Schools that train pilots of crop-spraying drones need a six-rotor training drone that flies like a loaded sprayer but carries no liquid. Pupils fly it from field edges, with dead weight on board, and land it badly. One instructor brings it by van, sets it up alone, and wants a live forward picture. Our dealers sell and repair it, so damaged parts must be replaceable singly with hand tools.

The schools already own the batteries: 12-cell lithium packs, 44.4 V nominal, 5 to 6 kg, up to 220 × 200 × 80 mm, with QS10-S plugs. The pack and the training load travel together and must be quick to exchange. The drone works outdoors in sun, dust and light rain, on grass and stubble.

It will sell at about €3,500 without pack and transmitter, which leaves €1,400 for parts and assembly.

| Need | Target or limit |
|---|---|
| Yearly volume | 1,500 |
| Training load, besides the pack | 16 kg |
| Empty mass, without pack | 12.7 kg |
| Take-off mass | 36 kg at most |
| Full thrust at 44.4 V | at least twice the take-off weight |
| Width over turning propellers | 2.7 m at most |
| Stowed size | 1,250 × 1,100 × 700 mm at most |
| Stowed to ready to fly | 5 minutes, one person, no tools |
| Weather | light rain, in flight and parked |
| Works cost | €1,400 at most |

## Design

**What the loads are**

1. *Thrust.* At 36 kg the drone weighs 353 N, so each rotor hovers at 59 N and must reach 118 N. I expect 137 N at 44.4 V and 157 N from a fresh pack at 48 V, both still to be tested. The structure is sized for 157 N.
2. *Structure.* Full thrust gives 6 × 157 / 353 = 2.67 g. The mass limits leave up to 230 N for load and pack, so the tray must bear about 610 N.

**Reaching 2.4 m and fitting a van**

3. *Propellers of 762 mm, 822 mm from the centre.* Neighbouring rotors are also 822 apart, which leaves 60 between discs and a width of 2 × 822 + 762 = 2,406 mm. The width limit would allow 860 mm propellers on 920 mm arms, but 762 mm should already lift 2.3 times the take-off weight, and longer arms would add mass.
4. *Arms fold sideways on upright pivots.* Detachable arms would break the power leads at every outing. Arms that fold down would put the lift about the hinge pin: 157 N × 447 mm = 70 N m, or 1.75 kN on a stop or latch 40 mm from the pin. With an upright pin, lift bends the joint across the pin, not about it.
5. *The fold is 112°.* The pivots are 375 mm out and 25 beside the arm's axis. A 90° fold would leave the pods 1,305 mm across. At 112° the drone measures about 1,100 × 985 mm, and each tube snaps into a clip on the next arm. The arms must therefore fold as a ring, each after the next has begun.

**A joint that a pupil can close**

6. *A threaded sleeve locks each arm.* The inner hinge carries a half-round tongue and the outer hinge the other half; the sleeve screws over both and wedges them together on a cone. Three turns of 5 mm pitch free it from its thread without tools, and it then slides clear. An O-ring drags on the tube, so that the sleeve should neither run back in flight nor slide when parked; if a vibration test shows that it creeps, it needs a positive catch.
7. *Joints in PA6-GF30.* Milled aluminium would be stronger, but at 9,000 joints a year the cost aim favours moulding. The tongue is 3.25 mm thick and thickens into its root. I estimate 48 MPa at the pivot's eye under full thrust, against about 110 MPa for moist material; a load test, repeated and at sun heat, must confirm it.
8. *Two kinds of tube.* The inner tube is an eight-sided aluminium extrusion, 30 × 40, which cannot turn in its socket and has ribs for the screws. The outer is carbon fibre, 40 × 37. At the hinge's mouth it sees 157 × 381 / 1,683 mm³ = 36 MPa. In aluminium it would weigh 187 g, not 108, so carbon saves nearly 0.5 kg over six arms.

**Turning the propellers**

9. *Direct drive.* A geared motor could be smaller but adds gears, noise and wear. The 100 rpm/V outrunner runs at 4,440 rpm unloaded. I expect 4.9 N m at 137 N, so a loaded hover needs 4.9 × 59 / 137 = 2.1 N m. The motor gives 2.8 lasting and 6 at its peak, so full thrust is for bursts only.
10. *Bearings.* Two 6901 bearings stand 22.3 mm apart. The lower one carries 157 N of thrust, and an estimated 6.5 N m of tilt loads each sideways with 6.5 / 0.0223 = 291 N, against a static capacity of over 1 kN.
11. *Cooling.* The controller is bonded to a finned cover under the motor. Ribs in the bell draw air through the windings.
12. *Folding blades in PA6-GF30.* At 4,440 rpm a blade pulls with an estimated 2.28 kN. On its 10 mm steel sleeve and 12 mm deep eye that is 2,280 / (10 × 12) = 19 MPa. A full pack at 50.4 V could raise it to at most 19 × (50.4 / 44.4)² = 24.5 MPa, which an overspeed test must cover. Hub and top plate hold the sleeve at both ends. Neighbouring rotors take opposite hands, so their torques cancel.

**A body that keeps rain out**

13. *One moulded body.* Two flat plates with spacers need little tooling, but leave the electronics open to rain. The body is 336 mm across its arm faces. Six sockets at 60° would each need a long side core, so floor and roof saddles take turns along each socket and the two mould halves form them.
14. *Water.* A canopy on a foam gasket covers the electronics. Rubber bungs close the tubes round their leads, and the well, the pods and the inner tubes have drains.

**Load, legs and repairs**

15. *Tray.* It is 354 × 216 × 4 mm carbon sheet, and a narrow pack is its worst case: 610 N spread over 160 mm. The bending moment is 305 × (167 − 40) = 38.7 N m. Across the three centre slots 216 − 84 = 132 mm remains, so the stress is 38,700 / (132 × 16 / 6) = 110 MPa, against about 400 that I expect of woven sheet. Aluminium, with a yield of 240, would bear it too and is cheaper, but it would add about 0.3 kg to a mass that is already missed. Two straps with cam buckles hold pack and load. A single one would drop 22 kg if it opened, so each is rated at 1 kN and can hold everything. Round an 80 mm pack and about 46 mm of steel a strap runs 2 × (238 + 126) = 728 mm; 750 would leave no end to pull, so they are 1,000 long.
16. *Legs and skids.* They are sawn 20 × 1.5 tube of 7075-T6, held in screwed clamps, so a dealer can change a bent one alone.

**Power and signals**

17. The pack feeds one coated heavy-copper board with a socket for each drive. Six drives at 63 A peak draw 378 A; the plug bears 400 A briefly. The main supply has no fuse, since that would stop all rotors in flight. Each controller limits its own current and must be set to 63 A: six at their rated 80 A would draw 480 A.
18. Leads run inside the arms. They are sleeved across the fold and coiled in the outer tube, which gives the slack and draws it back. The compass sits at the nose, away from the battery leads; its error at hover current must be measured.

**Making**

- Injection moulded in PA6-GF30: body, bottom cover, platform, hinges, lock sleeves, blades, leg mounts, tees, tray and lead clamps. They need draft and even walls; the sleeve's thread is turned afterwards.
- Moulded: canopy in ASA, stowage clips in PA6.
- Die-cast in A380: pod base, clamp cap, cover, bell, hub. Only their working seats and some holes are machined.
- Turned: stator post, spacer, shaft, blade sleeve. The shaft is hardened and ground.
- Stamped: hub plate. Cut from carbon sheet: tray, whose slots' edges must be rounded so that they don't chafe the straps; the model still has them sharp. Sawn: inner tubes, legs, skids.
- Pressed rubber: bungs, collars, phase grommets, skid plugs. Foam: die-cut gasket, skid sleeves cut from tube.
- Etched, assembled and coated: distribution board.
- Bought: carbon tubes, motor parts, controllers, bearings, electronics, camera, plugs, straps, screws.

**Assembly and service**

1. Set the body's inserts; fit the board and bottom cover from below.
2. Add leg mounts, legs, tray clamps and skids.
3. Screw in the inner arms, then fit tray and straps.
4. Fix the outer hinges to their tubes; pin them and fit clips and sleeves.
5. Build motors and pods, draw the leads through, set the pods on their tubes, push in the bungs and clamp the pods.
6. Fit camera, plugs, platform and electronics; close the canopy.
7. Check the directions of spin, then fit hubs and blades.

For service, six screws free the canopy, four free a pod's cover and three free the plate over a pair of blades.

**Check against the brief**

| Target | Verdict |
|---|---|
| 1,500 a year | moulding and die-casting suit it, at 18,000 blades a year; suppliers' capacity and assembly hours still to be worked out |
| 16 kg load | tray: 110 MPa at 610 N and an estimated 127 at a slot's end; the carbon tray, in flight and in hard landings, the clamps' grip on the legs, and the two straps, each alone with everything: to be tested |
| Empty mass 12.7 kg | missed: about 14.45 kg estimated; a weighed parts list must show where body, pods and inner tubes can lose 1.75, plus what screwed tube joints add |
| Take-off 36 kg | missed by about 0.45 kg with 16 kg and a 6 kg pack; a pack of up to 5.5 kg should just fit, to be weighed; the first 0.5 kg saved cures this |
| Thrust twice the weight | to be tested; 822 / 353 = 2.3 expected |
| Width 2.7 m | met: 2.41 m |
| Stowed size | met: about 1,100 × 985 × 601 mm |
| 5 minutes, no tools | no tools: met; time to be tested |
| Light rain | to be tested |
| €1,400 | not costed; served by moulded joints, strained by the carbon tray |
| Live forward picture | nose camera and video link drawn; range and delay to be tested |
| Quick exchange of pack and load | two buckles and one plug; to be timed |
| Sun, dust, stubble | not shown; motors and lock threads are open to dust and need a field test |
| Flies like a loaded sprayer | to be judged in flight with 16 kg |

Weak spots: in 6061-T6 the gear's tubes would probably stand a level landing at 36 kg only to about 1 m/s, and thicker tubes would add to the excess mass. Pupils land badly, so legs and skids are 7075-T6: with twice the yield at nearly the same weight the tubes should stand about 2 m/s before they bend, but the loaded tray and the nylon mounts and clamps then bear about twice the force, so drop tests at 36 kg, level and on one skid, must prove tray and gear together. The nylon blades flex at every turn, so their life under load needs an endurance test. The outer hinge is bonded to its carbon tube, so a dealer must change these two together. The brief wants parts replaced singly, which is missed here. A screwed joint must replace the bond, tested at 157 × 0.381 = 60 N m; still to be worked out are how the moulded barrel grips the tube without glue or play, and how screws hold in a 1.5 mm carbon wall under the lock sleeve. Controller and lamp are also bonded to the pod's cover, the tail lamp to the body, the stator to its post and the magnets to the bell: these need separable joints too, or the buyer must say whether each set may count as one part.

The model below has neither the separable joints nor the lighter parts yet. Next:

1. Round the edges of the tray's slots. Draw the tube joint and, unless the buyer accepts the other bonded sets as single parts, separable joints for them too. Test these with straps, tray, legs and skids; no drone is released before they pass, and with them every test named above, all on parts already lightened as in step 2.
2. Weigh, lighten and cost the parts, which holds up release too. If 12.7 kg and €1,400 can't both be had, ask the buyer which comes first.

design.py (build123d, millimetres) builds the pieces and their assembly, and ends with product, the parts list, where each made piece names the folder of its shop programs. Its other words: bodies: what moves as one, the first standing still; joins: how the copies of a body hold; joints: a tree, each at 0 in the pose drawn; stops: copies that meet at the end of a range; cables: drawn only; order: each copy with the way it comes from, and how far; show: about six seconds of the product at work; carries: the load of its use; yearly: how many are made in a year; spec: the ratings, loads, sizes and flows of such a product; drives: what moves each axis; tools: tool points with their payload; balances: it walks, flies, swims or balances; tolerances: datums, sizes and fits that matter, by piece. Part 1 of 3:

FILE: design.py
"""Six-rotor training drone: moulded body, six folding arms, direct-drive pods, skids and battery tray."""

from functools import cache
from math import copysign, cos, hypot, pi, radians, sin, sqrt, tan

from build123d import *


# ---------------------------------------------------------------- main sizes
ARM_ANGLES = (0, 60, 120, 180, 240, 300)  # the nose lies at 270
ARM_Z = 510  # arm plane above the floor; heights of body, arm and pod count from it
ROTOR_R = 822
FOLD_R = 375
PROPELLER_D = 762
DRAFT, RIB_DRAFT, DIE_DRAFT, DIE_CORE_DRAFT = 1, 0.6, 2, 3
CLEAR = {2: 2.4, 3: 3.4, 4: 4.5, 5: 5.5, 6: 6.6}  # clearance holes
PITCH = {2: 0.4, 3: 0.5, 4: 0.7, 5: 0.8, 6: 1}

# body
FACE_R, FACE_HALF = 168, 35  # the six faces that the arms leave by
NOTCH = (128, 56)  # re-entrant corner above each leg
TOP_Z, RIM_Z, CHINE_Z, BOTTOM_Z = 31, 25, -30, -46
CHINE_ANGLE = 39
WALL, LIP_STEP, RIB = 4, 2.7, 1.6
DECK = (-13, -10)
WELL_R, WELL_WALL = 68, 3
CHANNEL_HALF = 25  # ribbed channel round each arm socket
CHANNEL_RIBS = (95.5, 111.5, 127.5, 151)
# floor and roof saddles take turns along each socket in place of a side core; the innermost floor and the outermost roof bear the lift
SADDLE_ENDS, SHUT_OFF = (83, 103, 135), 3
MOUTH_FLARE, DRAIN_D = 32, 3
RECESS_Z, RECESS_Y, RECESS_FLOOR = -31, 97, 3  # seats of the leg mounts
ROOT_SCREWS = {1: (CHANNEL_RIBS[0], 143.5), -1: CHANNEL_RIBS[1:3]}  # from above and from below
COLLAR_R, COLLAR_SEAT_D = 169.5, 49.6
CANOPY_SCREW_R, CANOPY_BOSS_Z, CANOPY_HOLE = 157.5, 39, 4.2
PLATFORM_SCREW_R, LID_SCREW_R, END_RIB = 88.2, 76.5, 110
PLATFORM_END_SCREWS = [(x, y) for x in (-32, 32) for y in (-END_RIB, END_RIB)]
BOARD_Z, BOARD_T, BOARD_R = -30, 1.6, 64  # top face, thickness, half width
BOARD_SCREW_R, BOARD_SCREW_ANGLES, BOARD_HOLE = 62, (30, 150, 210, 330), 3.2
PILOT_D = 2.4  # for 2.9 tapping screws
NOSE_Y = -164
NOSE_SCREW = (33, -11.5)
NOSE_LEAD_Z, NOSE_LEAD_D, TAIL_LEAD_Z, TAIL_LEAD_D = 8, 12, 14, 7  # the holes pass the plugs of camera and lamp
TROUGH_HALF, TROUGH_Z, TROUGH_DIP = 6, 21, (135, 0)  # way of their leads through the ribs under the platform

# canopy: every panel is a piece of a sphere (crown height, radius)
CANOPY_WALL, SKIRT_Z, SKIRT_DRAFT = 2, 26, 2
STEP_ANGLE = 35
WING_DOME, WING_X = (48, 700), 90
FRONT_DOME, FRONT_PANEL = (82, 345), [(107, -172), (115, -29), (50, 10)]
REAR_DOME, REAR_PANEL = (77.5, 385), [(113, -45), (111, 36), (100, 50), (80, 178)]
SPINE_DOME, SPINE_PANEL, SPINE_BOW = (91, 315), [(50, -178), (41, 178)], 9
GASKET_W, GASKET_T = 3, 1.5

# arm tubes
TUBE_W, TUBE_H, TUBE_CORNER = 30, 40, 8
TUBE_WALL, TUBE_RIB = 1.5, 4  # a rib inside each flat takes the screws
TUBE_START, TUBE_END = WELL_R + WELL_WALL, FOLD_R - 10
SOCKET_WALL, SOCKET_PLAY, ROOT_PLAY = 3.5, 0.1, 0.3
CARBON_D, CARBON_BORE = 40, 37
CARBON_HOLES, CARBON_HOLE_D = (103, 120), 3  # in the outer tube's top, just past the sleeve, from the fold's pivot
COLLAR_D, COLLAR_L, COLLAR_RIBS = 51, 14, 44
BUNG_T, BUNG_LEAD_IN, BUNG_SQUEEZE, LEAD_SQUEEZE = 8, 2, 0.4, 0.1  # the last is a share of each lead's diameter
BUNG_PITCH, TUBE_LEDGE = 6, 0.9
TUBE_DRAINS, TUBE_DRAIN_D = [(88, -5.5), (88, 5.5)], 2.5  # rain that enters at the fold leaves by the gutters beside the lower rib

# fold joint, measured along the arm from its pivot
PIVOT, CLIP_PIVOT = (0, 25), (3, -40)
FOLD_ANGLE = 112  # the pod then lies 4 from the next arm's tongue, and the craft measures about 1095 x 985
HEEL_ANGLE = 50  # the heel that ends the fold
HINGE_MOUTH, HINGE_BACK, HINGE_FRONT, HINGE_SIDE = -59, -10, 8, -31
HINGE_SCREWS = (-48, -20)
LUG_IN, LUG_OUT, BUSH_D, PIVOT_HOLE = 20.5, 26.5, 7, 5.3
BUSH_L, EYE_R = 5.5, 6.7  # the knuckle's eye passes the back plate with room for its gate's vestige
KNUCKLE_D, KNUCKLE_PLATES, KNUCKLE_FOOT, KNUCKLE_TOP = 12, (5.5, 2.6), 16, 29  # its outer and inner plates, and where they meet the barrel
WAVE_T, WAVE_GAP, WAVE_BITE = 0.2, 0.6, 0.2  # wave springs stand a little into what they press on
DUCT_D, BARREL_DUCT_D, DUCT_FLARE = 26, 30, 1.5
BARREL_R, BARREL_START, BARREL_END, BARREL_FLOOR = 22, 8, 66, 12  # under lift the barrel's end butts on the block
RIVETS, RIVET_D, RIVET_HOLE, RIVET_SEAT = (38, 50), 4, 4.1, 22.2  # two blind rivets under the sleeve hold and clock the bonded tube
TONGUE_R, TONGUE_END, TONGUE_NOTCH = 25.3, 56, (48, 14)  # the notch in its tip clears the folded pod of the arm before
ROOT_FLARE, ROOT_BLEND, COVE_END = 1.1, 11, 20  # the tongue thickens and widens into the block; a cove leads the knuckle into the barrel
COVE_SLOT, COVE_PITCH, COVE_FLOOR_R = 3, 7, 23.4
SHELL_R, SHELL_WEDGE = 24.5, (48, 59)  # the outer hinge's half shell, which faces the tongue
THREAD_PITCH, THREAD_DEPTH, THREAD_START, THREAD_TURNS = 5, 1.2, 21, 3
RIDGE_TIP, GROOVE_TIP, FLANK = 1.1, 1.5, 30
SLEEVE_START, SLEEVE_END, SLEEVE_R, SLEEVE_BORE, SLEEVE_FLUTES = THREAD_START, 84, 29.5, TONGUE_R + 0.2, 30  # it can go over half a turn further as the wedge beds in
FLUTE_START, FLUTE_END, FLUTE_D, FLUTE_DEPTH = 27, 58, 3.4, 0.7
RELIEF = (37, 41)
WEDGE_END = (62, 24)  # the sleeve's cone runs from the relief to here
LIP_START, LIP_R = 78, 20.3  # an O-ring in the sleeve's lip drags on the tube: the sleeve neither runs back in flight nor slides when parked
DRAG_CORD, DRAG_GROOVE_R, DRAG_GROOVE_W, DRAG_X = 2, 21.75, 2.65, (LIP_START + SLEEVE_END) / 2
CLIP_T, CLIP_REACH, CLIP_JAW, CLIP_ANGLE = 11, 59.5, 3.8, 186

# drive pod, measured from the rotor axis
POD_R, POD_TOP, POD_BOTTOM, POD_WALL = 44, 11.5, -12, 2
CRADLE_START, CRADLE_END, CRADLE_R, CLAMP_GAP = -96, -50, 22.3, 1
CLAMP_X, CLAMP_Y = (-89, -78), 23.6  # the screws stand close to the tube in tall ears, so that they hardly bend the shells; they are tightened crosswise to 0.8 N m
CLAMP_SCREWS = [(x, y) for x in CLAMP_X for y in (-CLAMP_Y, CLAMP_Y)]
CLAMP_EAR_D, CLAMP_EAR_Z, CLAMP_FLANGE, CLAMP_FLANGE_END = 8.2, 11.5, 3, -71
CLAMP_MOUTH_R, CLAMP_TAPER_END, CLAMP_ROOT = 23.5, -58, 0.8
DOWEL_X, DOWEL_D, DOWEL_L, DOWEL_Z, DOWEL_HOLE = -65, 4, 8, -26, 4.05  # a dowel in the cradle enters the tube and sets the rotor axis upright
POD_DUCT_D, POD_DUCT_Z, DUCT_WALL = 18, -1, 2.8  # it passes the drive plug
COVER_SCREW_R, POD_COVER_T, FIN_H, FIN_T, FIN_PITCH = 38.5, 2, 4, 2.2, 6
MOTOR_SCREW_R, MOTOR_SEAT_Z = 17, 7.5
PHASE_R, PHASE_SLOT = 31, (24, 11)  # it passes the phase plug
GROMMET_FLANGE, GROMMET_BARB, GROMMET_NOSE, GROMMET_SQUEEZE = 1.5, 1, 2.5, 0.2
LAMP_X = -41
SPIGOT_D, SPIGOT_Z = 28, 10
POST_D, POST_RIM_D, POST_TOP = 44, 47, 40
SHAFT_D, BEARING_D, BEARING_W, BEARING_LIP_D, BALL_D = 12, 24, 6, 21, 3.2  # 6901 bearings
BEARING_Z = (10.2, 32.5)
SEAT_D, JOURNAL_D = BEARING_D - 0.018, SHAFT_D - 0.01  # the outer rings stay tight in a hot post; the inner rings slide, for the preload
BELL_SEAT_D, SEAT_LEAD_IN = SHAFT_D + 0.04, 0.2  # the journal passes the bell's bore freely; a ground step under the head stays tight in a hot bell
PRELOAD_GAP = 0.8  # a wave spring between bell and upper bearing takes up the stack
BELL_FOOT = BEARING_Z[1] + BEARING_W + PRELOAD_GAP
CLIP_GROOVE_D, CLIP_GROOVE_W, SHAFT_CLIP_T = 9, 1.15, 1.1  # DIN 6799
CLIP_GROOVE_Z = BEARING_Z[0] - SHAFT_CLIP_T
SHAFT_END, SHAFT_HEAD_D, SHAFT_HEAD_T, SHAFT_ROOT = 6.5, 16, 2, 0.5
SHAFT_BORE, SHAFT_BORE_L = 6, 38  # drilled from below, for lightness
STATOR_D, STATOR_Z, SLOTS, POLES, AIR_GAP = 81, (19, 37), 36, 42, 0.3
BELL_R, BELL_RIM, BELL_SEAM, BELL_TOP, RING_T = 43.5, 13, 43, 48, 1.2
BELL_SPIGOT_Z, BELL_WAIST, PRESS, GLUE_GAP = 40, 1.7, 0.02, 0.06
BELL_UNDER, BELL_EDGE, VENTS, VENT_W = 45.8, 46.8, 8, 22  # vents under the bell's cap
LIGHTENING_R, LIGHTENING_D = 17.5, 6
SPACER_D, SPACER_L = BEARING_D - 0.2, BEARING_Z[1] - BEARING_Z[0] - BEARING_W
HUB_SCREWS = [(x, y) for x in (-11, 11) for y in (-11, 11)]

# propeller
BLADE_PIVOT, BLADE_Z, BLADE_ROOT_R, BLADE_ROOT_T = 40, 67, 14, 12  # the eye is deep and stands out beyond the plate, to carry the blade's pull in glass-filled nylon
HUB_FLANGE, HUB_FOOT, SHIM_T, SHIM_D, PLATE_T = 3.5, 49, 0.5, 20, 3
PIN_D, PIN_BORE, PIN_L, PIN_CHAMFER, PIN_PLAY, EYE_PLAY = 10, 6.1, 16, 0.3, 0.04, 0.1  # the blade turns on a steel sleeve that its bolt clamps between hub and plate
BLADE_SEAT_Z = BLADE_Z - BLADE_ROOT_T / 2 - SHIM_T
UPPER_SHIM_Z = BLADE_Z + BLADE_ROOT_T / 2
PLATE_Z = UPPER_SHIM_Z + SHIM_T + WAVE_GAP
PIN_Z = PLATE_Z - PIN_L
PLATE_R, PLATE_WAIST, PLATE_EYE_R, PLATE_SLOT = 11, 7.5, 9.5, (12, 27, 3.5)
BLADE_DRAFT, BLADE_SPINE = 2, (68, 2, -9, 2, 18, 4)  # the root runs out into the blade as a spine: span, edges, thickness, pitch and rise of its buried end
ROOT_FLANK, NECK_SPAN, NECK_HALF = 8, 18, 12.5  # the eye's straight flanks meet the hub's stop; the neck is as deep as the eye
BLADE_WEB, BLADE_RING, BLADE_BOSS_FLAT = 4.5, 2.5, 8.5  # a groove round the shim's boss and two channels in each face keep the walls even
SIDE_RIB, MID_RIB = (4.2, 2), (2.5, 1.5)  # widths at the neck and at the spine's end
# span from the pivot, leading edge, trailing edge, pitch angle, thickness, rise: 137 N at 44.4 V and 157 N at 48 V; the rise lays the blade's pull through the middle of its eye
BLADE_ROWS = [(10, 10.5, -10.5, 0, 4.2, 0), (20, 12.5, -14, 3, 5.4, 0.1), (34, 13, -21.5, 11, 5.7, 0.8), (52, 14, -34, 18, 5.3, 1.8), (72, 15, -42, 20.5, 4.8, 2.4),
              (100, 15, -41.5, 18, 4.6, 2.3), (140, 14, -37.5, 15, 4.3, 1.6), (190, 12, -32, 12, 3.8, 0.4), (240, 10.5, -26.5, 10.2, 3.2, -1), (290, 8.5, -21, 8.8, 2.6, -2.5),
              (325, 7, -17, 8.1, 2.1, -3.5), (PROPELLER_D / 2 - BLADE_PIVOT, 4, -15, 7.9, 1.7, -4)]
BLADE_EDGE, NECK_EDGE, BLADE_CAMBER = 0.9, 3, 0.6  # trailing edge, blunt at the neck; camber as a share of the thickness

# landing gear
TRACK, LEG_Y, SPLAY, SKID_Z = 544, 65, 20, 19
LEG_D, LEG_LENGTH, CLAMP_D = 20, 472.5, 26
LEG_WALL, SKID_WALL = 1.5, 1.5
SKID_LENGTH, FOAM_D, FOAM_BORE, FOAM_L, PLUG_T, SKID_HOLE = 570, 38, 19, 187, 4, 3.2
MOUNT_T, MOUNT_DEPTH, MOUNT_SHOULDER = 4, 62, 7
MOUNT_SCREWS = [(x, y) for x in (-15, 7.5) for y in (-21, 21)]
MOUNT_PINCH, TRAY_PINCH = (-36, -54), (-8, 8)
PINCH_X, PINCH_HALF, SLIT = 14.5, 8, 1.5
TEE_HALF, TEE_H, TEE_GAP, TEE_EAR = 20, 47, 0.8, (16.5, 41)
EAR_D, EAR_SEAT, CROSS_SEAT = 9.6, 6, 11.2
HOLDER_Z, HOLDER_W = 367, EAR_D
TRAY_Z, TRAY_T, TRAY_CLAMP_Z, TRAY_CLAMP_HALF, TRAY_SCREW_X = 220.5, 4, 246, 16, 167
NUT_FLOOR = 4.5
TRAY_CORNERS = [(177, 80), (140, 80), (122, 108)]
TRAY_SLOT_X, TRAY_SLOT_Y = (83, 101, 119), (-56, 0, 56)
STRAP_W, STRAP_T, STRAP_TOP = 25, 1.5, 299

# electrics
DRIVE_PLUG_R, SMALL_PLUG_R = 40, 46
XT60, XT30 = (15.6, 8.2, 15), (10.2, 5.2, 9)  # length, width and height of the board sockets
XT60_PITCH, XT30_PITCH = 7.2, 5
MR60, MR60_PITCH = (20, 8, 14), 6.5  # three-pole phase plug
PHASE_PLUG, PHASE_LOOP_Z = (-2, -18), -3  # the phase leads go round the pod to here, so that the cover comes 70 down before they are unplugged
BATTERY_PADS, BATTERY_HOLE, BATTERY_LEAD_D = [(-12, 0), (12, 0)], 5.6, 8.5
QS10, QS10_PITCH = (40, 19, 46), 20  # battery plug
COVER_T, PLATFORM_T, PAD_T = 2.2, 2, 1
PLATFORM_RIB_H, PLATFORM_RIBS = 12, (-22, 0, 22)  # ribs under the flight controller keep its mount well above the blades' passing frequency
GLAND_D, GLAND_L, GLAND_FLATS = 16, 25, 19  # M16 x 1.5
LEAD_SLOT_R, LEAD_SLOT_OFFSET = 57, 9
SUPPLY_D, SIGNAL_D, PHASE_D, BRAID_D = 4.5, 2.5, 3.4, 10.5
BUNG_LEADS = {"black": (-BUNG_PITCH, SUPPLY_D), "grey": (0, SIGNAL_D), "red": (BUNG_PITCH, SUPPLY_D)}  # place across the bung, diameter
TWIST_PITCH = 60  # each arm's leads are twisted, which keeps their field off the compass
COIL_R, COIL_PITCH, COIL_TURNS = 12.5, 100, 3  # they lie in the outer tube as a coil that gives 80 to the fold and draws them back
AVIONICS_Y = {"controller": 0, "power": 78, "radio": 112, "satellite": -110}  # the compass lies at the nose, far from the battery leads
CAMERA_Z, CAMERA_DEPTH, CAMERA_HALF, CAMERA_LAMP_X, CAMERA_PIVOT = 8, 33, 50, 33, (-22, -2)


# ---------------------------------------------------------------- sketching aids
def turn(point, angle):
    c, s = cos(radians(angle)), sin(radians(angle))
    return (point[0] * c - point[1] * s, point[0] * s + point[1] * c)


def polar(radius, angle):
    return turn((radius, 0), angle)


def slope(angle):
    return tan(radians(angle))


def rectangle(x0, x1, y0, y1):
    return [(x0, y0), (x1, y0), (x1, y1), (x0, y1)]


def hexagon(half_width, angle=30):
    return [polar(half_width / cos(radians(30)), angle + 60 * k) for k in range(6)]


def about_x(half):
    """An outline from its half on +y."""
    return half + [(x, -y) for x, y in reversed(half) if y]


def about_y(half):
    """An outline from its half on +x."""
    return half + [(-x, y) for x, y in reversed(half) if x]


def edges_of(points):
    return list(zip(points, points[1:] + points[:1]))


def anticlockwise(points):
    return points if sum(a[0] * b[1] - a[1] * b[0] for a, b in edges_of(points)) > 0 else points[::-1]


def inset(points, distance):
    """The polygon with each side moved inward."""
    points = anticlockwise(points)
    normals = [Vector(a[1] - b[1], b[0] - a[0]).normalized() for a, b in edges_of(points)]
    moved = [Vector(p) + (m + n) * (distance / (1 + m.dot(n))) for p, m, n in zip(points, normals[-1:] + normals, normals)]
    return [(p.X, p.Y) for p in moved]


def trimmed(points, axis, low, high):
    """What lies of a polygon between two values of x (axis 0) or y (axis 1)."""
    for limit, way in ((low, 1), (high, -1)):
        kept = []
        for a, b in edges_of(points):
            u, v = way * (a[axis] - limit), way * (b[axis] - limit)
            kept += [a] * (u >= 0)
            if u * v < 0:
                kept.append((a[0] + (b[0] - a[0]) * u / (u - v), a[1] + (b[1] - a[1]) * u / (u - v)))
        points = kept
    return points


def cells(points, ribs_x, ribs_y, rib=RIB):
    """The pockets that ribs at these x and y leave of a polygon."""
    def bays(ribs):
        return [(a + rib / 2, b - rib / 2) for a, b in zip((-999, *ribs), (*ribs, 999))]
    found = [trimmed(trimmed(points, 0, *across), 1, *along) for across in bays(ribs_x) for along in bays(ribs_y)]
    found = [[a for a, b in edges_of(cell) if hypot(a[0] - b[0], a[1] - b[1]) > 1.5] for cell in found]
    return [cell for cell in found if len(cell) > 2]


def outline(points, radius=0, plane=Plane.XY):
    with BuildSketch(plane) as sketch:
        Polygon(*anticlockwise(points), align=None)
        if radius:
            fillet(sketch.vertices(), radius)
    return sketch.sketch


def drafted(shape, z0, z1, draft=DRAFT, radius=0):
    """A polygon or sketch at z0, extruded to z1 with its sides leaning in."""
    sketch = outline(shape, radius) if isinstance(shape, list) else shape
    way = 1 if z1 > z0 else -1
    solid = extrude(sketch, abs(z1 - z0), (0, 0, way), mode=Mode.PRIVATE).solid()
    if draft:
        solid = solid.draft(solid.faces().filter_by(Plane.XY, reverse=True), Plane.XY, way * draft)
    return Pos(0, 0, z0) * solid


def pad(shape, z0, z1, draft=DRAFT, radius=0, plane=Plane.XY, mode=Mode.ADD):
    return add(plane.location * drafted(shape, z0, z1, draft, radius), mode=mode)


def pad_both(shape, half, draft=DRAFT, radius=0, plane=Plane.XY, mode=Mode.ADD):
    """Extruded both ways from a parting line."""
    return add(plane.location * (drafted(shape, 0, half, draft, radius) + drafted(shape, 0, -half, draft, radius)), mode=mode)


def pockets(shapes, z0, z1, draft=RIB_DRAFT, plane=Plane.XY):
    return add([plane.location * drafted(shape, z0, z1, draft) for shape in shapes], mode=Mode.SUBTRACT)


def spun(profile, plane=Plane.XY, mode=Mode.ADD, arc=360):
    """A profile of (radius, height) revolved about the plane's normal."""
    return add(plane.location * revolve(outline(profile, plane=Plane.XZ), Axis.Z, arc, mode=Mode.PRIVATE), mode=mode)


def peg(at, d, z0, z1, draft=0, plane=Plane.XY, mode=Mode.ADD):
    """A round boss of diameter d at z0 that narrows toward z1."""
    return spun([(0, z0), (d / 2, z0), (d / 2 - abs(z1 - z0) * slope(draft), z1), (0, z1)], Plane(plane.location * Pos(*at)), mode)


def hole(at, d, z0, z1, draft=0, plane=Plane.XY):
    return peg(at, d, z0, z1, draft, plane, Mode.SUBTRACT)


def tapped_hole(at, d, z0, way, thread, drilled, plane=Plane.XY):
    """A blind thread with its core hole and the drill's point."""
    core = (d - PITCH[d]) / 2
    steps = [(0, 0), (d / 2, 0), (d / 2, thread), (core, thread), (core, drilled), (0, drilled + core * slope(20))]
    return spun([(r, z0 + way * z) for r, z in steps], Plane(plane.location * Pos(*at)), Mode.SUBTRACT)


def block(x0, x1, y0, y1, z0, z1, radius=0, mode=Mode.ADD):
    return pad(rectangle(x0, x1, y0, y1), z0, z1, 0, radius, mode=mode)


def turned_to(*angles):
    return Locations(*[Rot(0, 0, angle) for angle in angles])


def leg_x(z):
    return TRACK / 2 - (z - SKID_Z) * slope(SPLAY)


def tube_section(grown=0):
    w, h = TUBE_W / 2, TUBE_H / 2
    return inset(about_y([(w - TUBE_CORNER, -h), (w, TUBE_CORNER - h), (w, h - TUBE_CORNER), (w - TUBE_CORNER, h)]), -grown)


def corner(arm, side):
    return turn((FACE_R, side * FACE_HALF), arm)


OUTLINE = about_y([corner(300, -1), corner(300, 1), (NOTCH[0], -NOTCH[1]), corner(0, -1), corner(0, 1), NOTCH, corner(60, -1), corner(60, 1)])
END_Y = corner(60, 1)[1]  # nose and tail walls
NOSE_WALL = round(-NOSE_Y - END_Y + WALL + 0.5, 1)
MOUNT_X = leg_x(ARM_Z + RECESS_Z)
LEG_TOP = (ARM_Z + RECESS_Z - SKID_Z) / cos(radians(SPLAY)) - MOUNT_SHOULDER  # along the leg from the skid
LEG_BOSSES = [(side * (MOUNT_X + x), leg + y) for side in (1, -1) for leg in (-LEG_Y, LEG_Y) for x, y in MOUNT_SCREWS]
PLATFORM_SCREWS = [polar(PLATFORM_SCREW_R, angle) for angle in ARM_ANGLES] + PLATFORM_END_SCREWS
SOCKET_TOP, SOCKET_END = TUBE_H / 2 + SOCKET_WALL, FACE_R - WALL - 0.9
WEDGE_FALL = (SLEEVE_BORE - WEDGE_END[1]) / (WEDGE_END[0] - RELIEF[1])
CLAMP_WAIST = (CLAMP_GAP / 2 + CLAMP_EAR_Z) / 2
CARBON_END = ROTOR_R + CRADLE_END - 3
KNUCKLE_Z = LUG_IN + KNUCKLE_FOOT * slope(RIB_DRAFT)  # the lugs' drafted faces where the knuckle and the clip meet them
PIVOT_GAP = WAVE_GAP + (PIVOT[1] - KNUCKLE_FOOT) * slope(RIB_DRAFT)  # between knuckle and upper lug, at the bolt
CLIP_HALF = LUG_IN + (-CLIP_PIVOT[1] - CLIP_T / 2 - 0.1) * slope(RIB_DRAFT)
SLANT = Plane(Rot(0, -SPLAY, 0))  # square to a leg
TRAY_SCREW_OFFSET = TRAY_SCREW_X - leg_x(TRAY_CLAMP_Z)
TRAY_SEAT = TRAY_Z + TRAY_T - TRAY_CLAMP_Z


# ---------------------------------------------------------------- body and covers
def socket_bore(mouth, floor):
    """The drafted room for an inner tube along x, with four straight lands that fit the tube."""
    with BuildPart() as bore:
        pad(tube_section(SOCKET_PLAY + 0.05 + abs(mouth - floor) * slope(RIB_DRAFT)), mouth, floor, RIB_DRAFT, plane=Plane.YZ)
        low, high = sorted((floor, mouth + (3 if floor > mouth else -3)))
        with Locations(Rot(0, 0, 0), Rot(180, 0, 0)):
            block(low, high, -3.5, 3.5, TUBE_H / 2 + SOCKET_PLAY / 2, TUBE_H, mode=Mode.SUBTRACT)
            block(low, high, TUBE_W / 2 + SOCKET_PLAY / 2, TUBE_W, -2.5, 2.5, mode=Mode.SUBTRACT)
    return bore.part


def saddle_room(way, start, end):
    """What the mould takes out to leave a saddle for the inner tube: open upward (way 1) or downward (-1)."""
    (flat, floor), (side, knee) = tube_section(ROOT_PLAY / 2)[:2]
    reach = -BOTTOM_Z + 1
    section = about_y([(flat, way * floor), (side, way * knee), (side + (reach - knee) * slope(RIB_DRAFT), way * reach)])

    def end_at(x, z, out):
        return x + out * way * z * slope(SHUT_OFF if x in SADDLE_ENDS else RIB_DRAFT) + out * (x not in SADDLE_ENDS) * -floor * slope(RIB_DRAFT)

    with BuildPart() as room:
        pad(section, start - 5, end + 5, 0, plane=Plane.YZ)
        pad([(end_at(start, -reach, -1), -reach), (end_at(end, -reach, 1), -reach), (end_at(end, reach, 1), reach), (end_at(start, reach, -1), reach)], -20, 20, 0, plane=Plane.XZ, mode=Mode.INTERSECT)
    return room.part


def saddle_rooms(way):
    ends = (TUBE_START, *SADDLE_ENDS, SOCKET_END)
    return [saddle_room(way, start, end) for start, end in list(zip(ends, ends[1:]))[way < 0::2]]


def socket_mouth():
    """The opening in the outer wall, flared so that a slide from the nose, the tail or the side can form it."""
    start, end = FACE_R - WALL - 1.5, COLLAR_R + 1
    flare, rise = (end - start) * slope(MOUTH_FLARE), (end - start) * slope(DRAFT)
    inner = tube_section(ROOT_PLAY / 2)
    outer = [(y + copysign(flare, y), z + copysign(rise, z)) for y, z in inner]
    return loft([outline(inner, plane=Plane.YZ.offset(start)), outline(outer, plane=Plane.YZ.offset(end))], mode=Mode.PRIVATE)


def lead_notch():
    """The opening in the well's wall: it passes the leads and their bung, and leaves a ledge that stops the tube."""
    (flat, floor), (side, knee) = tube_section(-TUBE_LEDGE)[:2]
    with BuildPart() as notch:
        pad(about_y([(flat, floor), (side, knee), (side + (TOP_Z - knee) * slope(RIB_DRAFT), TOP_Z)]), WELL_R - 2, TUBE_START + 1, 0, plane=Plane.YZ)
    return notch.part


def hull(inward=0):
    """The body's outside below the rim, or a room that far inside it."""
    with BuildPart() as solid:
        chine = CHINE_Z + inward * slope(CHINE_ANGLE / 2)
        pad(inset(OUTLINE, inward), RIM_Z, chine)
        pad(inset(OUTLINE, inward + (RIM_Z - chine) * slope(DRAFT)), chine, BOTTOM_Z + inward, CHINE_ANGLE)
    return solid.part


def make_body():  # the canopy keeps rain out; the well drains through its cover, and the gaps round the tubes are open downward
    near, far, side = WELL_R + WELL_WALL, FACE_R - WALL, CHANNEL_HALF + RIB / 2
    well_corner = near / cos(radians(30))
    inner = inset(OUTLINE, WALL)
    channel = rectangle(near, far, RIB / 2 - CHANNEL_HALF, CHANNEL_HALF - RIB / 2)
    # bays between the arms: at nose and tail (drawn along +x), and above each leg
    end_bay = about_x([(well_corner, 0), turn((near, -side), 30), turn((far, -side), 30), turn(inner[8], -90)])
    leg_bay = [(near, side), (far, side), *inner[4:7], turn((far, -side), 60), turn((near, -side), 60), polar(well_corner, 30)]
    recess = trimmed([(near, side), (200, side), (200, 200), turn((200, -side), 60), *leg_bay[-2:]], 1, 0, RECESS_Y)
    quarters = [(sx, sy) for sx in (1, -1) for sy in (1, -1)]

    def in_quarters(shapes):
        return [[(sx * x, sy * y) for x, y in shape] for shape in shapes for sx, sy in quarters]

    def at_angles(shapes, angles):
        return [[turn(p, angle) for p in shape] for shape in shapes for angle in angles]

    w, top, waist = TUBE_W / 2 + WELL_WALL, SOCKET_TOP, sum(DECK) / 2
    nose_screws = [(x, NOSE_SCREW[1]) for x in (-NOSE_SCREW[0], NOSE_SCREW[0])]
    with BuildPart() as socket:  # one arm socket with its collar seat and screw bosses
        crown = [(8.5, top), (14.3, top - 5.8), (14.5, top), (w, top)]
        pad(about_y([(y, -z) for y, z in crown] + [(w + 0.45, waist)] + crown[::-1]), near - 1, far + 1, 0, plane=Plane.YZ)
        peg((0, 0), COLLAR_SEAT_D, FACE_R - 1, COLLAR_R, MOUTH_FLARE, Plane.YZ)
        peg((LID_SCREW_R, 0), 6.6, -top, BOTTOM_Z, RIB_DRAFT)
        peg((PLATFORM_SCREW_R, 0), 6.6, top, TOP_Z, RIB_DRAFT)
        peg((CANOPY_SCREW_R, 0), 8.4, top, CANOPY_BOSS_Z, RIB_DRAFT)
        for way, stations in ROOT_SCREWS.items():
            with Locations(*[(x, 0) for x in stations]):
                peg((0, 0), 11.5, way * top, TOP_Z if way > 0 else BOTTOM_Z, RIB_DRAFT)
    with BuildPart() as socket_holes:
        add(saddle_rooms(1) + saddle_rooms(-1) + [socket_mouth(), lead_notch()])
        for way, stations in ROOT_SCREWS.items():
            with Locations(*[(x, 0) for x in stations]):
                peg((0, 0), 8.7, TOP_Z if way > 0 else BOTTOM_Z, way * top, RIB_DRAFT)
                peg((0, 0), CLEAR[4], way * top, 0)
        peg((LID_SCREW_R, 0), PILOT_D, BOTTOM_Z, -top - 1, 0.3)
        peg((PLATFORM_SCREW_R, 0), PILOT_D, TOP_Z, top - 1.5)
        with Locations((CANOPY_SCREW_R, 0)):
            spun([(0, top), (1.6, top), (1.7, CANOPY_BOSS_Z - 7), (2, CANOPY_BOSS_Z - 7), (2, CANOPY_BOSS_Z), (0, CANOPY_BOSS_Z)])
    with BuildPart() as bosses:
        with turned_to(*BOARD_SCREW_ANGLES):  # a boss on a rib in four corners of the well, for the distribution board
            pad(rectangle(BOARD_SCREW_R, well_corner - 2, -1.5, 1.5), waist, BOARD_Z + 2, RIB_DRAFT)
            peg((BOARD_SCREW_R, 0), 7, waist, BOARD_Z, RIB_DRAFT)
        with Locations(*LEG_BOSSES):
            peg((0, 0), 9.6, RECESS_Z + RECESS_FLOOR, RECESS_Z + 12, DRAFT)
        with Locations(*PLATFORM_END_SCREWS):
            peg((0, 0), 7, DECK[1], TOP_Z, RIB_DRAFT)
        pad(rectangle(-CAMERA_HALF + 1, CAMERA_HALF - 1, -18, RIM_Z - 1.5), END_Y - 1.5, -NOSE_Y, 3, 8, Plane.XZ)  # seat of the camera module
        for at in nose_screws:
            peg(at, 8.4, END_Y - 2, END_Y - 11, 10, Plane.XZ)
    with BuildPart() as holes:
        with turned_to(*BOARD_SCREW_ANGLES):
            peg((BOARD_SCREW_R, 0), PILOT_D, BOARD_Z, DECK[0] - 1)
        with Locations(*PLATFORM_END_SCREWS):
            peg((0, 0), PILOT_D, TOP_Z, TOP_Z - 10)
        with turned_to(90, 270):
            pad(rectangle(WELL_R, TROUGH_DIP[0] + 1, -TROUGH_HALF, TROUGH_HALF), TOP_Z, TROUGH_Z, DRAFT)
            pad(rectangle(TROUGH_DIP[0], END_Y - WALL - 6, -TROUGH_HALF, TROUGH_HALF), TOP_Z, TROUGH_DIP[1], DRAFT)
        with Locations(*LEG_BOSSES):
            peg((0, 0), 5, RECESS_Z, RECESS_Z + 9.5)
        for at in nose_screws:
            peg(at, 4, -NOSE_Y, -NOSE_Y - 8, 0, Plane.XZ)
        peg((0, NOSE_LEAD_Z), NOSE_LEAD_D, -NOSE_Y, END_Y - WALL - 1, DRAFT, Plane.XZ)
        peg((0, TAIL_LEAD_Z), TAIL_LEAD_D, -END_Y, WALL + 1 - END_Y, DRAFT, Plane.XZ)
    # rib grids from above and below, and a row of slots through the chine at each arm, the nose and the tail
    last = CHANNEL_RIBS[-1]
    end_cells = cells(trimmed(end_bay, 0, 0, END_RIB - RIB / 2), (), (0,)) + cells(trimmed(end_bay, 0, END_RIB + RIB / 2, last - 6), (128,), (-18, 18))
    end_rim = trimmed(end_bay, 0, last - 6 + RIB, 200)
    over = at_angles(cells(channel, (*CHANNEL_RIBS[:3], ROOT_SCREWS[1][1]), (0,)), ARM_ANGLES) + at_angles(end_cells + cells(end_rim, (), (-18, 18)), (90, 270))
    under_arm = cells(trimmed(channel, 0, 0, last - RIB / 2), CHANNEL_RIBS[:3], (0,)) + cells(rectangle(last + RIB / 2, far - 0.6, -24, 24), (), (-16.6, -9, 9, 16.6))
    under_end = end_cells + cells(trimmed(end_rim, 0, 0, END_Y - WALL - 0.6), (), range(-45, 46, 9))
    tub = hull(WALL + 0.4)
    with BuildPart() as body:
        add(hull())
        pad(inset(OUTLINE, LIP_STEP), RIM_Z, TOP_Z)
        pockets(in_quarters([recess]), BOTTOM_Z - 1, RECESS_Z, DRAFT)
        pockets([hexagon(WELL_R)], TOP_Z, waist)
        pockets([hexagon(WELL_R - (TOP_Z + BOTTOM_Z - 2 * waist) * slope(RIB_DRAFT))], BOTTOM_Z, waist)
        pockets(in_quarters(cells(leg_bay, (), (LEG_Y,))), TOP_Z, RECESS_Z + RECESS_FLOOR)
        add([drafted(tip, RECESS_Z + 5, BOTTOM_Z, RIB_DRAFT) & tub for tip in in_quarters([inset(trimmed(leg_bay, 1, RECESS_Y + 2, 200), 0.8)])], mode=Mode.SUBTRACT)
        pockets(over, TOP_Z, DECK[1])
        pockets(at_angles(under_arm, ARM_ANGLES) + at_angles(under_end, (90, 270)), BOTTOM_Z, DECK[0])
        add([bosses.part, *[Rot(0, 0, angle) * socket.part for angle in ARM_ANGLES]])
        add([holes.part, *[Rot(0, 0, angle) * socket_holes.part for angle in ARM_ANGLES]], mode=Mode.SUBTRACT)
    return body.part


def dome(crown, radius, x=0):
    with BuildPart() as ball:
        with Locations(Pos(x, 0, crown - radius) * Rot(90, 0, 0) * Rot(0, 0, -90)):
            Sphere(radius)
    return ball.part


def panel(half, crown, radius, inward, bow=0):
    """A raised panel of the canopy: a piece of a sphere whose edges fall away at the step angle."""
    points = about_y(half)

    def rim(above, level=None):
        moved = inset(points, above * slope(STEP_ANGLE) + inward / cos(radians(STEP_ANGLE)))
        arcs = []
        for (a, b), (p, q) in zip(edges_of(points), edges_of(moved)):
            out = Vector(b[1] - a[1], a[0] - b[0]).normalized() * bow
            stations = [(Vector(a), Vector(p)), ((Vector(a) + Vector(b)) / 2 + out, (Vector(p) + Vector(q)) / 2 + out), (Vector(b), Vector(q))]
            lifted = [at + Vector(0, 0, crown - radius + sqrt(radius**2 - on.length**2) + above if level is None else level) for on, at in stations]
            arcs.append(Edge.make_spline(lifted, parameters=[0, 0.5, 1]))
        return Wire(arcs)

    return Solid.make_loft([rim(-24, -30), rim(-24), rim(2), rim(2, 120)], ruled=True) & dome(crown - inward, radius - inward)


def canopy_form(inward=0):
    """The canopy's outside, or the room a wall's thickness inside it."""
    with BuildPart() as form:
        floor = SKIRT_Z - bool(inward)
        skirt = drafted(inset(OUTLINE, inward - 0.3), floor, 100, SKIRT_DRAFT)
        wing = skirt & dome(WING_DOME[0] - inward, WING_DOME[1] - inward, WING_X)
        wing = split(wing, Plane.YZ, Keep.TOP, mode=Mode.PRIVATE)
        add([wing, wing.mirror(Plane.YZ)])
        add(panel(REAR_PANEL, *REAR_DOME, inward) & skirt)
        add(panel(FRONT_PANEL, *FRONT_DOME, inward) & skirt)
        add(panel(SPINE_PANEL, *SPINE_DOME, inward, SPINE_BOW) & skirt)
    return form.part


def make_canopy():
    seat = CANOPY_BOSS_Z + CANOPY_WALL
    with BuildPart() as room:
        add(canopy_form(CANOPY_WALL))
        with PolarLocations(CANOPY_SCREW_R, 6):
            hole((0, 0), 12.2, CANOPY_BOSS_Z + 10, CANOPY_BOSS_Z, 2)
    with BuildPart() as canopy:
        add(canopy_form())
        add(room.part, mode=Mode.SUBTRACT)
        with PolarLocations(CANOPY_SCREW_R, 6):
            hole((0, 0), 8.6, seat + 8, seat, 2)
            hole((0, 0), CANOPY_HOLE, seat, CANOPY_BOSS_Z)  # wide, as the two mouldings shrink differently
    return canopy.part


def gasket_plan():
    with BuildSketch() as plan:
        add(outline(inset(OUTLINE, LIP_STEP - GASKET_W - 0.05)))
        add(outline(inset(OUTLINE, LIP_STEP - 0.05)), mode=Mode.SUBTRACT)
    return plan.sketch


def make_canopy_gasket():
    with BuildPart() as gasket:
        extrude(gasket_plan(), GASKET_T)
    return gasket.part


def make_bottom_cover():  # closes the well from below
    with BuildPart() as cover:
        with BuildSketch() as plan:
            add(outline(hexagon(WELL_R + WELL_WALL), 4))
            with PolarLocations(LID_SCREW_R - 5, 6):
                SlotOverall(20, 10)
            add(outline(hexagon(LID_SCREW_R + 4.7)), mode=Mode.INTERSECT)
        pad(plan.sketch, 0, -COVER_T, 3)
        pad(hexagon(WELL_R - 0.8), 0, 4, 2, 4)
        pad(hexagon(WELL_R - 2.6), 4, 0, 2, 3, mode=Mode.SUBTRACT)
        with turned_to(30, 90, 150, 210, 270, 330):
            pad(rectangle(28, WELL_R + 7.5, -0.7, 0.7), 0, 3, DRAFT)
        with PolarLocations(LID_SCREW_R, 6):
            hole((0, 0), CLEAR[3], 0, -COVER_T)
        with Locations(*BATTERY_PADS):
            hole((0, 0), GLAND_D + 0.3, 0, -COVER_T)
        with PolarLocations(WELL_R - 5, 6):  # a drain between each two ribs
            hole((0, 0), DRAIN_D, 0, -COVER_T)
    return cover.part


def make_controller_platform():
    tip = PLATFORM_SCREW_R + 7
    with BuildPart() as platform:
        pad(about_y([(24, -136), (52, -80), (62, -36), (tip, -7), (tip, 7), (62, 36), (52, 80), (30, 126)]), 0, PLATFORM_T, 3, 6)
        with BuildPart(mode=Mode.PRIVATE) as ribs:
            for at in PLATFORM_RIBS:
                pad(rectangle(-WELL_R, WELL_R, at - RIB / 2 - 0.1, at + RIB / 2 + 0.1), 0, -PLATFORM_RIB_H, DRAFT)
            with turned_to(60, 120):
                pad(rectangle(-WELL_R, WELL_R, -RIB / 2 - 0.1, RIB / 2 + 0.1), 0, -PLATFORM_RIB_H, DRAFT)
            pad(hexagon(WELL_R - 1), 0, -PLATFORM_RIB_H, DRAFT, mode=Mode.INTERSECT)
        add(ribs.part)
        with PolarLocations(LEAD_SLOT_R, 6):  # for the throttle leads' plugs
            pad(rectangle(-4, 4, LEAD_SLOT_OFFSET - 6, LEAD_SLOT_OFFSET + 6), PLATFORM_T, 0, 3, 2, mode=Mode.SUBTRACT)
        pad(rectangle(-7, 7, SMALL_PLUG_R - 3, SMALL_PLUG_R + 7), PLATFORM_T, 0, 3, 2, mode=Mode.SUBTRACT)
        with Locations(*PLATFORM_SCREWS):
            hole((0, 0), CLEAR[3], 0, PLATFORM_T)
    return platform.part


def make_distribution_board():
    with BuildPart() as board:
        pad(hexagon(BOARD_R), 0, BOARD_T, 0)
        with Locations(*[polar(BOARD_SCREW_R, angle) for angle in BOARD_SCREW_ANGLES]):
            hole((0, 0), BOARD_HOLE, 0, BOARD_T)
        with PolarLocations(DRIVE_PLUG_R, 6), GridLocations(0, XT60_PITCH, 1, 2):
            hole((0, 0), 4.5, 0, BOARD_T)
        with GridLocations(XT30_PITCH, 2 * SMALL_PLUG_R, 2, 2):
            hole((0, 0), 1.8, 0, BOARD_T)
        with Locations(*BATTERY_PADS):
            hole((0, 0), BATTERY_HOLE, 0, BOARD_T)
    return board.part


# ---------------------------------------------------------------- arms
def tube_inside():
    w, h = TUBE_W / 2 - TUBE_WALL, TUBE_H / 2 - 2
    quarter = [(TUBE_W / 2 - TUBE_RIB, 2.5), (w, 4), (w, h - 6.6), (w - 6.6, h), (5.5, h), (3.5, TUBE_H / 2 - TUBE_RIB)]
    return about_y([(y, -z) for y, z in reversed(quarter)] + quarter)


def make_inner_tube():
    with BuildPart() as tube:
        pad(tube_section(), TUBE_START, TUBE_END, 0, plane=Plane.YZ)
        pad(tube_inside(), TUBE_START, TUBE_END, 0, plane=Plane.YZ, mode=Mode.SUBTRACT)
        for way, stations in ROOT_SCREWS.items():
            with Locations(*[(x, 0) for x in stations]):
                hole((0, 0), 4, 0, way * TUBE_H)
        for x in HINGE_SCREWS:
            hole((FOLD_R + x, 0), 3, -TUBE_H, TUBE_H)
            hole((FOLD_R + x, 0), 3, -TUBE_W, TUBE_W, plane=Plane.XZ)
        with Locations(*TUBE_DRAINS):
            hole((0, 0), TUBE_DRAIN_D, 0, -TUBE_H)
    return tube.part

def make_lead_bung():  # two of them close a tube round its leads: they keep water out of the well and the fold's pull off the plug
    seat, nose = inset(tube_inside(), -BUNG_SQUEEZE), inset(tube_inside(), BUNG_SQUEEZE)
    with BuildPart() as bung:
        pad(seat, 0, BUNG_T - BUNG_LEAD_IN, 0)
        loft([outline(seat, plane=Plane.XY.offset(BUNG_T - BUNG_LEAD_IN)), outline(nose, plane=Plane.XY.offset(BUNG_T))], ruled=True)
        split(bisect_by=Plane.XZ, keep=Keep.BOTTOM)
        for across, d in BUNG_LEADS.values():
            hole((across, 0), round(d * (1 - LEAD_SQUEEZE), 1), 0, BUNG_T)
        pad(rectangle(-7, 7, 6, 12.5), 0, BUNG_T - 3, DRAFT, 2, mode=Mode.SUBTRACT)  # pliers draw it by this pocket
    return bung.part


def make_root_collar():
    r = COLLAR_D / 2
    with BuildPart() as collar:
        spun([(0, 0), (r, 0), (r - 0.3, COLLAR_L - 4), (r - 2.5, COLLAR_L), (0, COLLAR_L)])
        with PolarLocations(r, COLLAR_RIBS):
            peg((0, 0), 2, 0, COLLAR_L - 4.5, 1.5)
        pad(tube_section(-0.3), 0, COLLAR_L, 0, mode=Mode.SUBTRACT)  # grips the tube
        with turned_to(0, 180):  # cored from the hidden side
            pad([(17.5, -11), (20.5, -9), (22.5, 0), (20.5, 9), (17.5, 11)], 0, COLLAR_L - 4, 2, 1, mode=Mode.SUBTRACT)
    return collar.part


def thread_turn(tip, tip_r, start, share=1.0):
    """Part of one turn of the lock thread about z, as a ridge whose tip lies at tip_r."""
    depth = THREAD_DEPTH + 1
    root = tip / 2 + depth * slope(FLANK)
    section = outline([(tip_r - depth, start - root), (tip_r, start - tip / 2), (tip_r, start + tip / 2), (tip_r - depth, start + root)], plane=Plane.XZ)
    path = Edge.make_helix(THREAD_PITCH, THREAD_PITCH * share, tip_r, center=(0, 0, start))
    return Solid.sweep(section.face(), Wire([path]), is_frenet=True)


def wedge_profile(*stations):
    """Points of the cone on which the sleeve draws the half shells together."""
    return [(SLEEVE_BORE - (x - RELIEF[1]) * WEDGE_FALL, x) for x in stations]


def duct_mouth(d, face, way):
    """Breaks the edge of a duct along x where the leads slide over it; way is the side that it opens to."""
    steps = [(0, -2 * DUCT_FLARE), (d / 2 - 0.4, -2 * DUCT_FLARE), (d / 2 + 0.3 * DUCT_FLARE, -0.5 * DUCT_FLARE), (d / 2 + DUCT_FLARE, 0.3), (0, 0.3)]
    with BuildPart() as mouth:
        spun([(r, face + way * x) for r, x in steps], Plane.YZ)
    return mouth.part


def thread_ridges(count, phase):
    """Ridges of the lock thread for one half of the fold; phase is the share of a turn at which each begins."""
    return [Plane.YZ.location * Rot(0, 0, 360 * phase) * thread_turn(RIDGE_TIP, TONGUE_R + THREAD_DEPTH, THREAD_START + THREAD_PITCH * (k + phase), 0.6) for k in range(count)]


def root_blend(grown=0):
    """Plan of the round that leads each edge of the tongue into the block."""
    with BuildSketch() as plan:
        add(outline(rectangle(HINGE_FRONT - 1, HINGE_FRONT + ROOT_BLEND, -1, ROOT_BLEND)))
        with Locations((HINGE_FRONT + ROOT_BLEND, ROOT_BLEND)):
            Circle(ROOT_BLEND - grown, mode=Mode.SUBTRACT)
    return plan.sketch


def make_inner_hinge():
    py, lean = PIVOT[1], slope(RIB_DRAFT)
    back, front = HINGE_BACK, HINGE_FRONT
    stop = slope(180 - HEEL_ANGLE - FOLD_ANGLE)
    bed_r, root_r, knee = BARREL_R + 0.05, TONGUE_R + ROOT_FLARE, RELIEF[1] + (SLEEVE_BORE - TONGUE_R) / WEDGE_FALL
    flare = [(root_r, front - 1), (root_r, front), (TONGUE_R, front + ROOT_BLEND)]
    with BuildPart() as blend:
        pad([(x, r) for r, x in [(bed_r, front - 1), *flare, (bed_r, front + ROOT_BLEND)]], 0, -ROOT_BLEND, RIB_DRAFT, plane=Plane.XZ)
        pad(root_blend(), 0, LUG_OUT, 0, mode=Mode.INTERSECT)
    with BuildPart() as tongue:
        spun([(0, front - 1), *flare, *wedge_profile(knee, TONGUE_END), (0, TONGUE_END)], Plane.YZ)
        add(thread_ridges(THREAD_TURNS, 0.2))
        split(bisect_by=Plane.XZ, keep=Keep.TOP)
        bed = peg((0, 0), 2 * bed_r, 0, TONGUE_END + 1, 0, Plane.YZ, Mode.PRIVATE)
        add(split(bed, Plane((front, 0, 0), z_dir=(1, lean, 0)), Keep.TOP, mode=Mode.PRIVATE), mode=Mode.SUBTRACT)
        pad(about_x([TONGUE_NOTCH, (TONGUE_END + 6, TONGUE_NOTCH[1] + 4)]), root_r, 10, 3, 4, Plane.XZ, Mode.SUBTRACT)
        add([blend.part, blend.part.mirror(Plane.XY)])
    with BuildPart() as lug:  # top plate: the fan-ribbed lug, the bar and the clip's ear
        pad([(front, -46), (front, 33), (-14, 33), (-23, 11), (back, 0), (back, HINGE_SIDE), (-3.5, -46)], LUG_IN, LUG_OUT, DRAFT, 4.5)
        fan = [[(-6.5, 27.5), (-6.5, 30.5), (-12.3, 30.5), (-13.8, 26.5)], [(-6.3, 25.3), (-14.7, 24.2), (-17.5, 17.3), (-5.8, 22.7)],
               [(-4.7, 21), (-18.3, 15), (-16.5, 9.5), (-3.3, 19.7)], [(-1.8, 18.7), (-14.5, 8), (-7.5, 2.5), (0.3, 18.3)], rectangle(2, 5.5, -4, 18.5)]
        bar = cells(rectangle(back + 2, front - 2.5, HINGE_SIDE - 2, -5.6), (-1,), (-24, -15)) + [rectangle(back + 2, 0.4, -4, 0.5)]
        pockets(fan + bar, LUG_OUT, LUG_IN + 2.8, DRAFT)
        pad([(0, LUG_IN), (-50, LUG_IN + 50 * lean), (-50, 0), (50, 0), (50, LUG_IN + 50 * lean)], -30, 30, 0, plane=Plane.YZ, mode=Mode.SUBTRACT)
        hole(PIVOT, BUSH_D - 0.08, LUG_IN, LUG_OUT)
        hole(CLIP_PIVOT, 3.2, LUG_IN, LUG_OUT)
    with BuildPart() as hinge:
        pad(tube_section(SOCKET_WALL), HINGE_MOUTH, back + 1, 0, 5, Plane.YZ)
        pad(tube_section(SOCKET_WALL + 0.7), HINGE_MOUTH, HINGE_MOUTH + 3, 0, 5.7, Plane.YZ)
        # the block: back plate, whose edge is the fold stop, front plate, duct, web and ribs
        for plate in ([(back + 0.3, HINGE_SIDE), (back + 2.7, HINGE_SIDE), (back + 3.05, 0), (back + 2.7, py - (back + 2.7) * stop), (back + 0.3, py - (back + 0.3) * stop), (back - 0.05, 0)],
                      [(front - 2.7, HINGE_SIDE), (front - 0.4, HINGE_SIDE), (front - 0.05, 0), (front - 0.25, 16), (front - 2.85, 16), (front - 3.05, 0)]):
            pad(plate, -LUG_IN - 1, LUG_IN + 1, 0)
        peg((0, 0), DUCT_D + 4.6, back + 1, front - 1, 0, Plane.YZ)
        block(back + 1, front - 1, -1.2, 1.2, -LUG_IN - 1, LUG_IN + 1)
        with Locations((0, 0, -7), (0, 0, 7)):
            pad(rectangle(back + 1, front - 1, -1.2, 1.2), 0, -HINGE_SIDE - 0.5, RIB_DRAFT, plane=Plane.XZ)
        add([lug.part, lug.part.mirror(Plane.XY), tongue.part])
        with Locations(Rot(0, 0, 0), Rot(180, 0, 0)):
            peg((sum(HINGE_SCREWS) / 2, 0), 14, SOCKET_TOP - 0.5, SOCKET_TOP + 1.2, 10)
        add(socket_bore(HINGE_MOUTH, back), mode=Mode.SUBTRACT)
        hole((0, 0), DUCT_D, back, front + 1, RIB_DRAFT, Plane.YZ)
        add(duct_mouth(DUCT_D, front, 1), mode=Mode.SUBTRACT)
        with Locations(*[(x, 0) for x in HINGE_SCREWS]):
            hole((0, 0), CLEAR[3], -SOCKET_TOP, SOCKET_TOP)
            hole((0, 0), CLEAR[3], -TUBE_W, TUBE_W, plane=Plane.XZ)
    return hinge.part


def barrel_bore():
    """The drafted glue seat of the carbon tube, with six straight lands that centre it."""
    with BuildPart() as bore:
        depth = BARREL_END - BARREL_FLOOR
        peg((0, 0), CARBON_D + 0.2 + 2 * depth * slope(0.55), BARREL_END, BARREL_FLOOR, 0.55, Plane.YZ)
        with Locations(*[Rot(angle, 0, 0) for angle in ARM_ANGLES]):
            block(BARREL_FLOOR, BARREL_END - 3, -1, 1, CARBON_D / 2 + 0.05, BARREL_R, mode=Mode.SUBTRACT)
    return bore.part


def blend_rooms():
    """What the outer hinge leaves free for the tongue's two root blends."""
    with BuildPart() as room:
        pad(root_blend(0.3), BARREL_R - 1, LUG_OUT + 1, 0)
        pad([(-1, BARREL_R - slope(RIB_DRAFT)), (ROOT_BLEND, BARREL_R + ROOT_BLEND * slope(RIB_DRAFT)), (ROOT_BLEND, 0), (-1, 0)], 0, HINGE_FRONT + ROOT_BLEND + 1, 0, plane=Plane.YZ, mode=Mode.SUBTRACT)
    return [room.part, room.part.mirror(Plane.XY)]


def make_outer_hinge():
    px, py = PIVOT
    low, high, eye = -KNUCKLE_Z, KNUCKLE_Z - WAVE_GAP, EYE_R  # a wave washer above keeps the knuckle on the lower lug, where lift presses it
    heel, (thick, thin) = polar(10.5, HEEL_ANGLE), KNUCKLE_PLATES
    bay = (high - low - 2 * thick - 3 * thin) / 4
    plates = [(low, low + thick), *[(z - thin, z) for z in (low + thick + k * (bay + thin) for k in (1, 2, 3))], (high - thick, high)]
    with BuildSketch() as knuckle:
        with Locations(PIVOT):
            Circle(eye)
            Polygon((0, 0), (0, -eye), (BARREL_START + 1, KNUCKLE_FOOT - py), (BARREL_FLOOR - 0.5, KNUCKLE_FOOT - py), (BARREL_FLOOR - 0.5, KNUCKLE_TOP - py), heel, align=None)
    toe, rim = (SHELL_R - 0.05, COVE_END), (37, BARREL_FLOOR)
    with BuildPart() as cove:
        with BuildSketch():
            with BuildLine():
                Polyline(rim[::-1], (BARREL_START + 1, rim[0]), (BARREL_START + 1, BARREL_R), (COVE_END, BARREL_R), toe[::-1])
                RadiusArc(toe[::-1], rim[::-1], 13)
            make_face()
        revolve(axis=Axis.X)
        block(BARREL_START, COVE_END + 1, 0, KNUCKLE_TOP, low, high, mode=Mode.INTERSECT)
    with BuildPart() as coring:  # slots along the pull keep the cove's walls even
        with Locations((0, 0, -WAVE_GAP / 2)):
            for k in range(-2, 3):
                pad(rectangle(BARREL_FLOOR - 0.8, COVE_END, k * COVE_PITCH - COVE_SLOT / 2, k * COVE_PITCH + COVE_SLOT / 2), -KNUCKLE_TOP, -10, RIB_DRAFT, COVE_SLOT / 2 - 0.1, Plane.XZ)
        spun([(0, 0), (COVE_FLOOR_R, 0), (COVE_FLOOR_R, BARREL_FLOOR + 3), (SHELL_R + 0.5, COVE_END + 1), (0, COVE_END + 1)], Plane.YZ, Mode.SUBTRACT)
    with BuildPart() as hinge:
        peg((0, 0), 2 * BARREL_R, BARREL_START, BARREL_END, 0, Plane.YZ)
        with BuildPart():  # this half carries the tongue's thread and wedge on
            spun([(BARREL_R - 1, BARREL_START), (SHELL_R, BARREL_START), (SHELL_R, SHELL_WEDGE[0] - 3), *wedge_profile(*SHELL_WEDGE), (BARREL_R - 1, SHELL_WEDGE[1] + 3)], Plane.YZ)
            add(thread_ridges(THREAD_TURNS - 1, 0.7))
            split(bisect_by=Plane.XZ, keep=Keep.BOTTOM)
            add(blend_rooms(), mode=Mode.SUBTRACT)
        block(BARREL_START, BARREL_FLOOR - 0.5, 0, KNUCKLE_TOP, low, high)
        add(cove.part)
        split(bisect_by=Plane((BARREL_START, py, 0), z_dir=(1, slope(RIB_DRAFT), 0)), keep=Keep.TOP)
        # the knuckle: a pin barrel tied to the end wall by a web and five plates
        peg(PIVOT, KNUCKLE_D, low, high)
        block(px, BARREL_START + 1, py - 1.5, py + 1.5, low, high)
        for z0, z1 in plates:
            pad(knuckle.sketch, z0, z1, 0)
        hole(PIVOT, PIVOT_HOLE, low, high)
        add(coring.part, mode=Mode.SUBTRACT)
        add(barrel_bore(), mode=Mode.SUBTRACT)
        hole((0, 0), BARREL_DUCT_D, BARREL_FLOOR, BARREL_START - 1, DRAFT, Plane.YZ)
        add(duct_mouth(BARREL_DUCT_D, BARREL_START + 0.3, -1), mode=Mode.SUBTRACT)
        with Locations(*[(x, 0, 0) for x in RIVETS]):
            hole((0, 0), 8.8, -TONGUE_R, -RIVET_SEAT, 3, Plane.XZ)
            hole((0, 0), RIVET_HOLE, -RIVET_SEAT, 0, 0, Plane.XZ)
    return hinge.part


def sleeve_shell(stock=0):
    """The lock sleeve before its thread is cut."""
    with BuildPart() as sleeve:
        spun([(SLEEVE_BORE - stock, SLEEVE_START), (SLEEVE_R, SLEEVE_START), (SLEEVE_R - 0.7, FLUTE_END), (24.7, 72), (24.4, SLEEVE_END), (LIP_R, SLEEVE_END), (LIP_R + 0.1, LIP_START), (BARREL_R + 0.25, LIP_START),
              (BARREL_R + 0.4, WEDGE_END[0] + 6), WEDGE_END[::-1], (SLEEVE_BORE - 2 * stock, RELIEF[1] + 2 * stock / WEDGE_FALL)])
        with PolarLocations(SLEEVE_R + FLUTE_D / 2 - FLUTE_DEPTH, SLEEVE_FLUTES):
            hole((0, 0), FLUTE_D, FLUTE_START, FLUTE_END + 10, -DRAFT)
    return sleeve.part


def make_lock_sleeve():  # the thread is cut on the lathe, not moulded on an unscrewing core
    root = SLEEVE_BORE + THREAD_DEPTH
    with BuildPart() as sleeve:
        add(sleeve_shell())
        hole((0, 0), 2 * root + 0.2, *RELIEF)
        hole((0, 0), 2 * DRAG_GROOVE_R, DRAG_X - DRAG_GROOVE_W / 2, DRAG_X + DRAG_GROOVE_W / 2)
        for k in range(-1, THREAD_TURNS + 1):
            add(thread_turn(GROOVE_TIP, root, THREAD_START + k * THREAD_PITCH, 1 if k < THREAD_TURNS else 0.6), mode=Mode.SUBTRACT)
    return sleeve.part
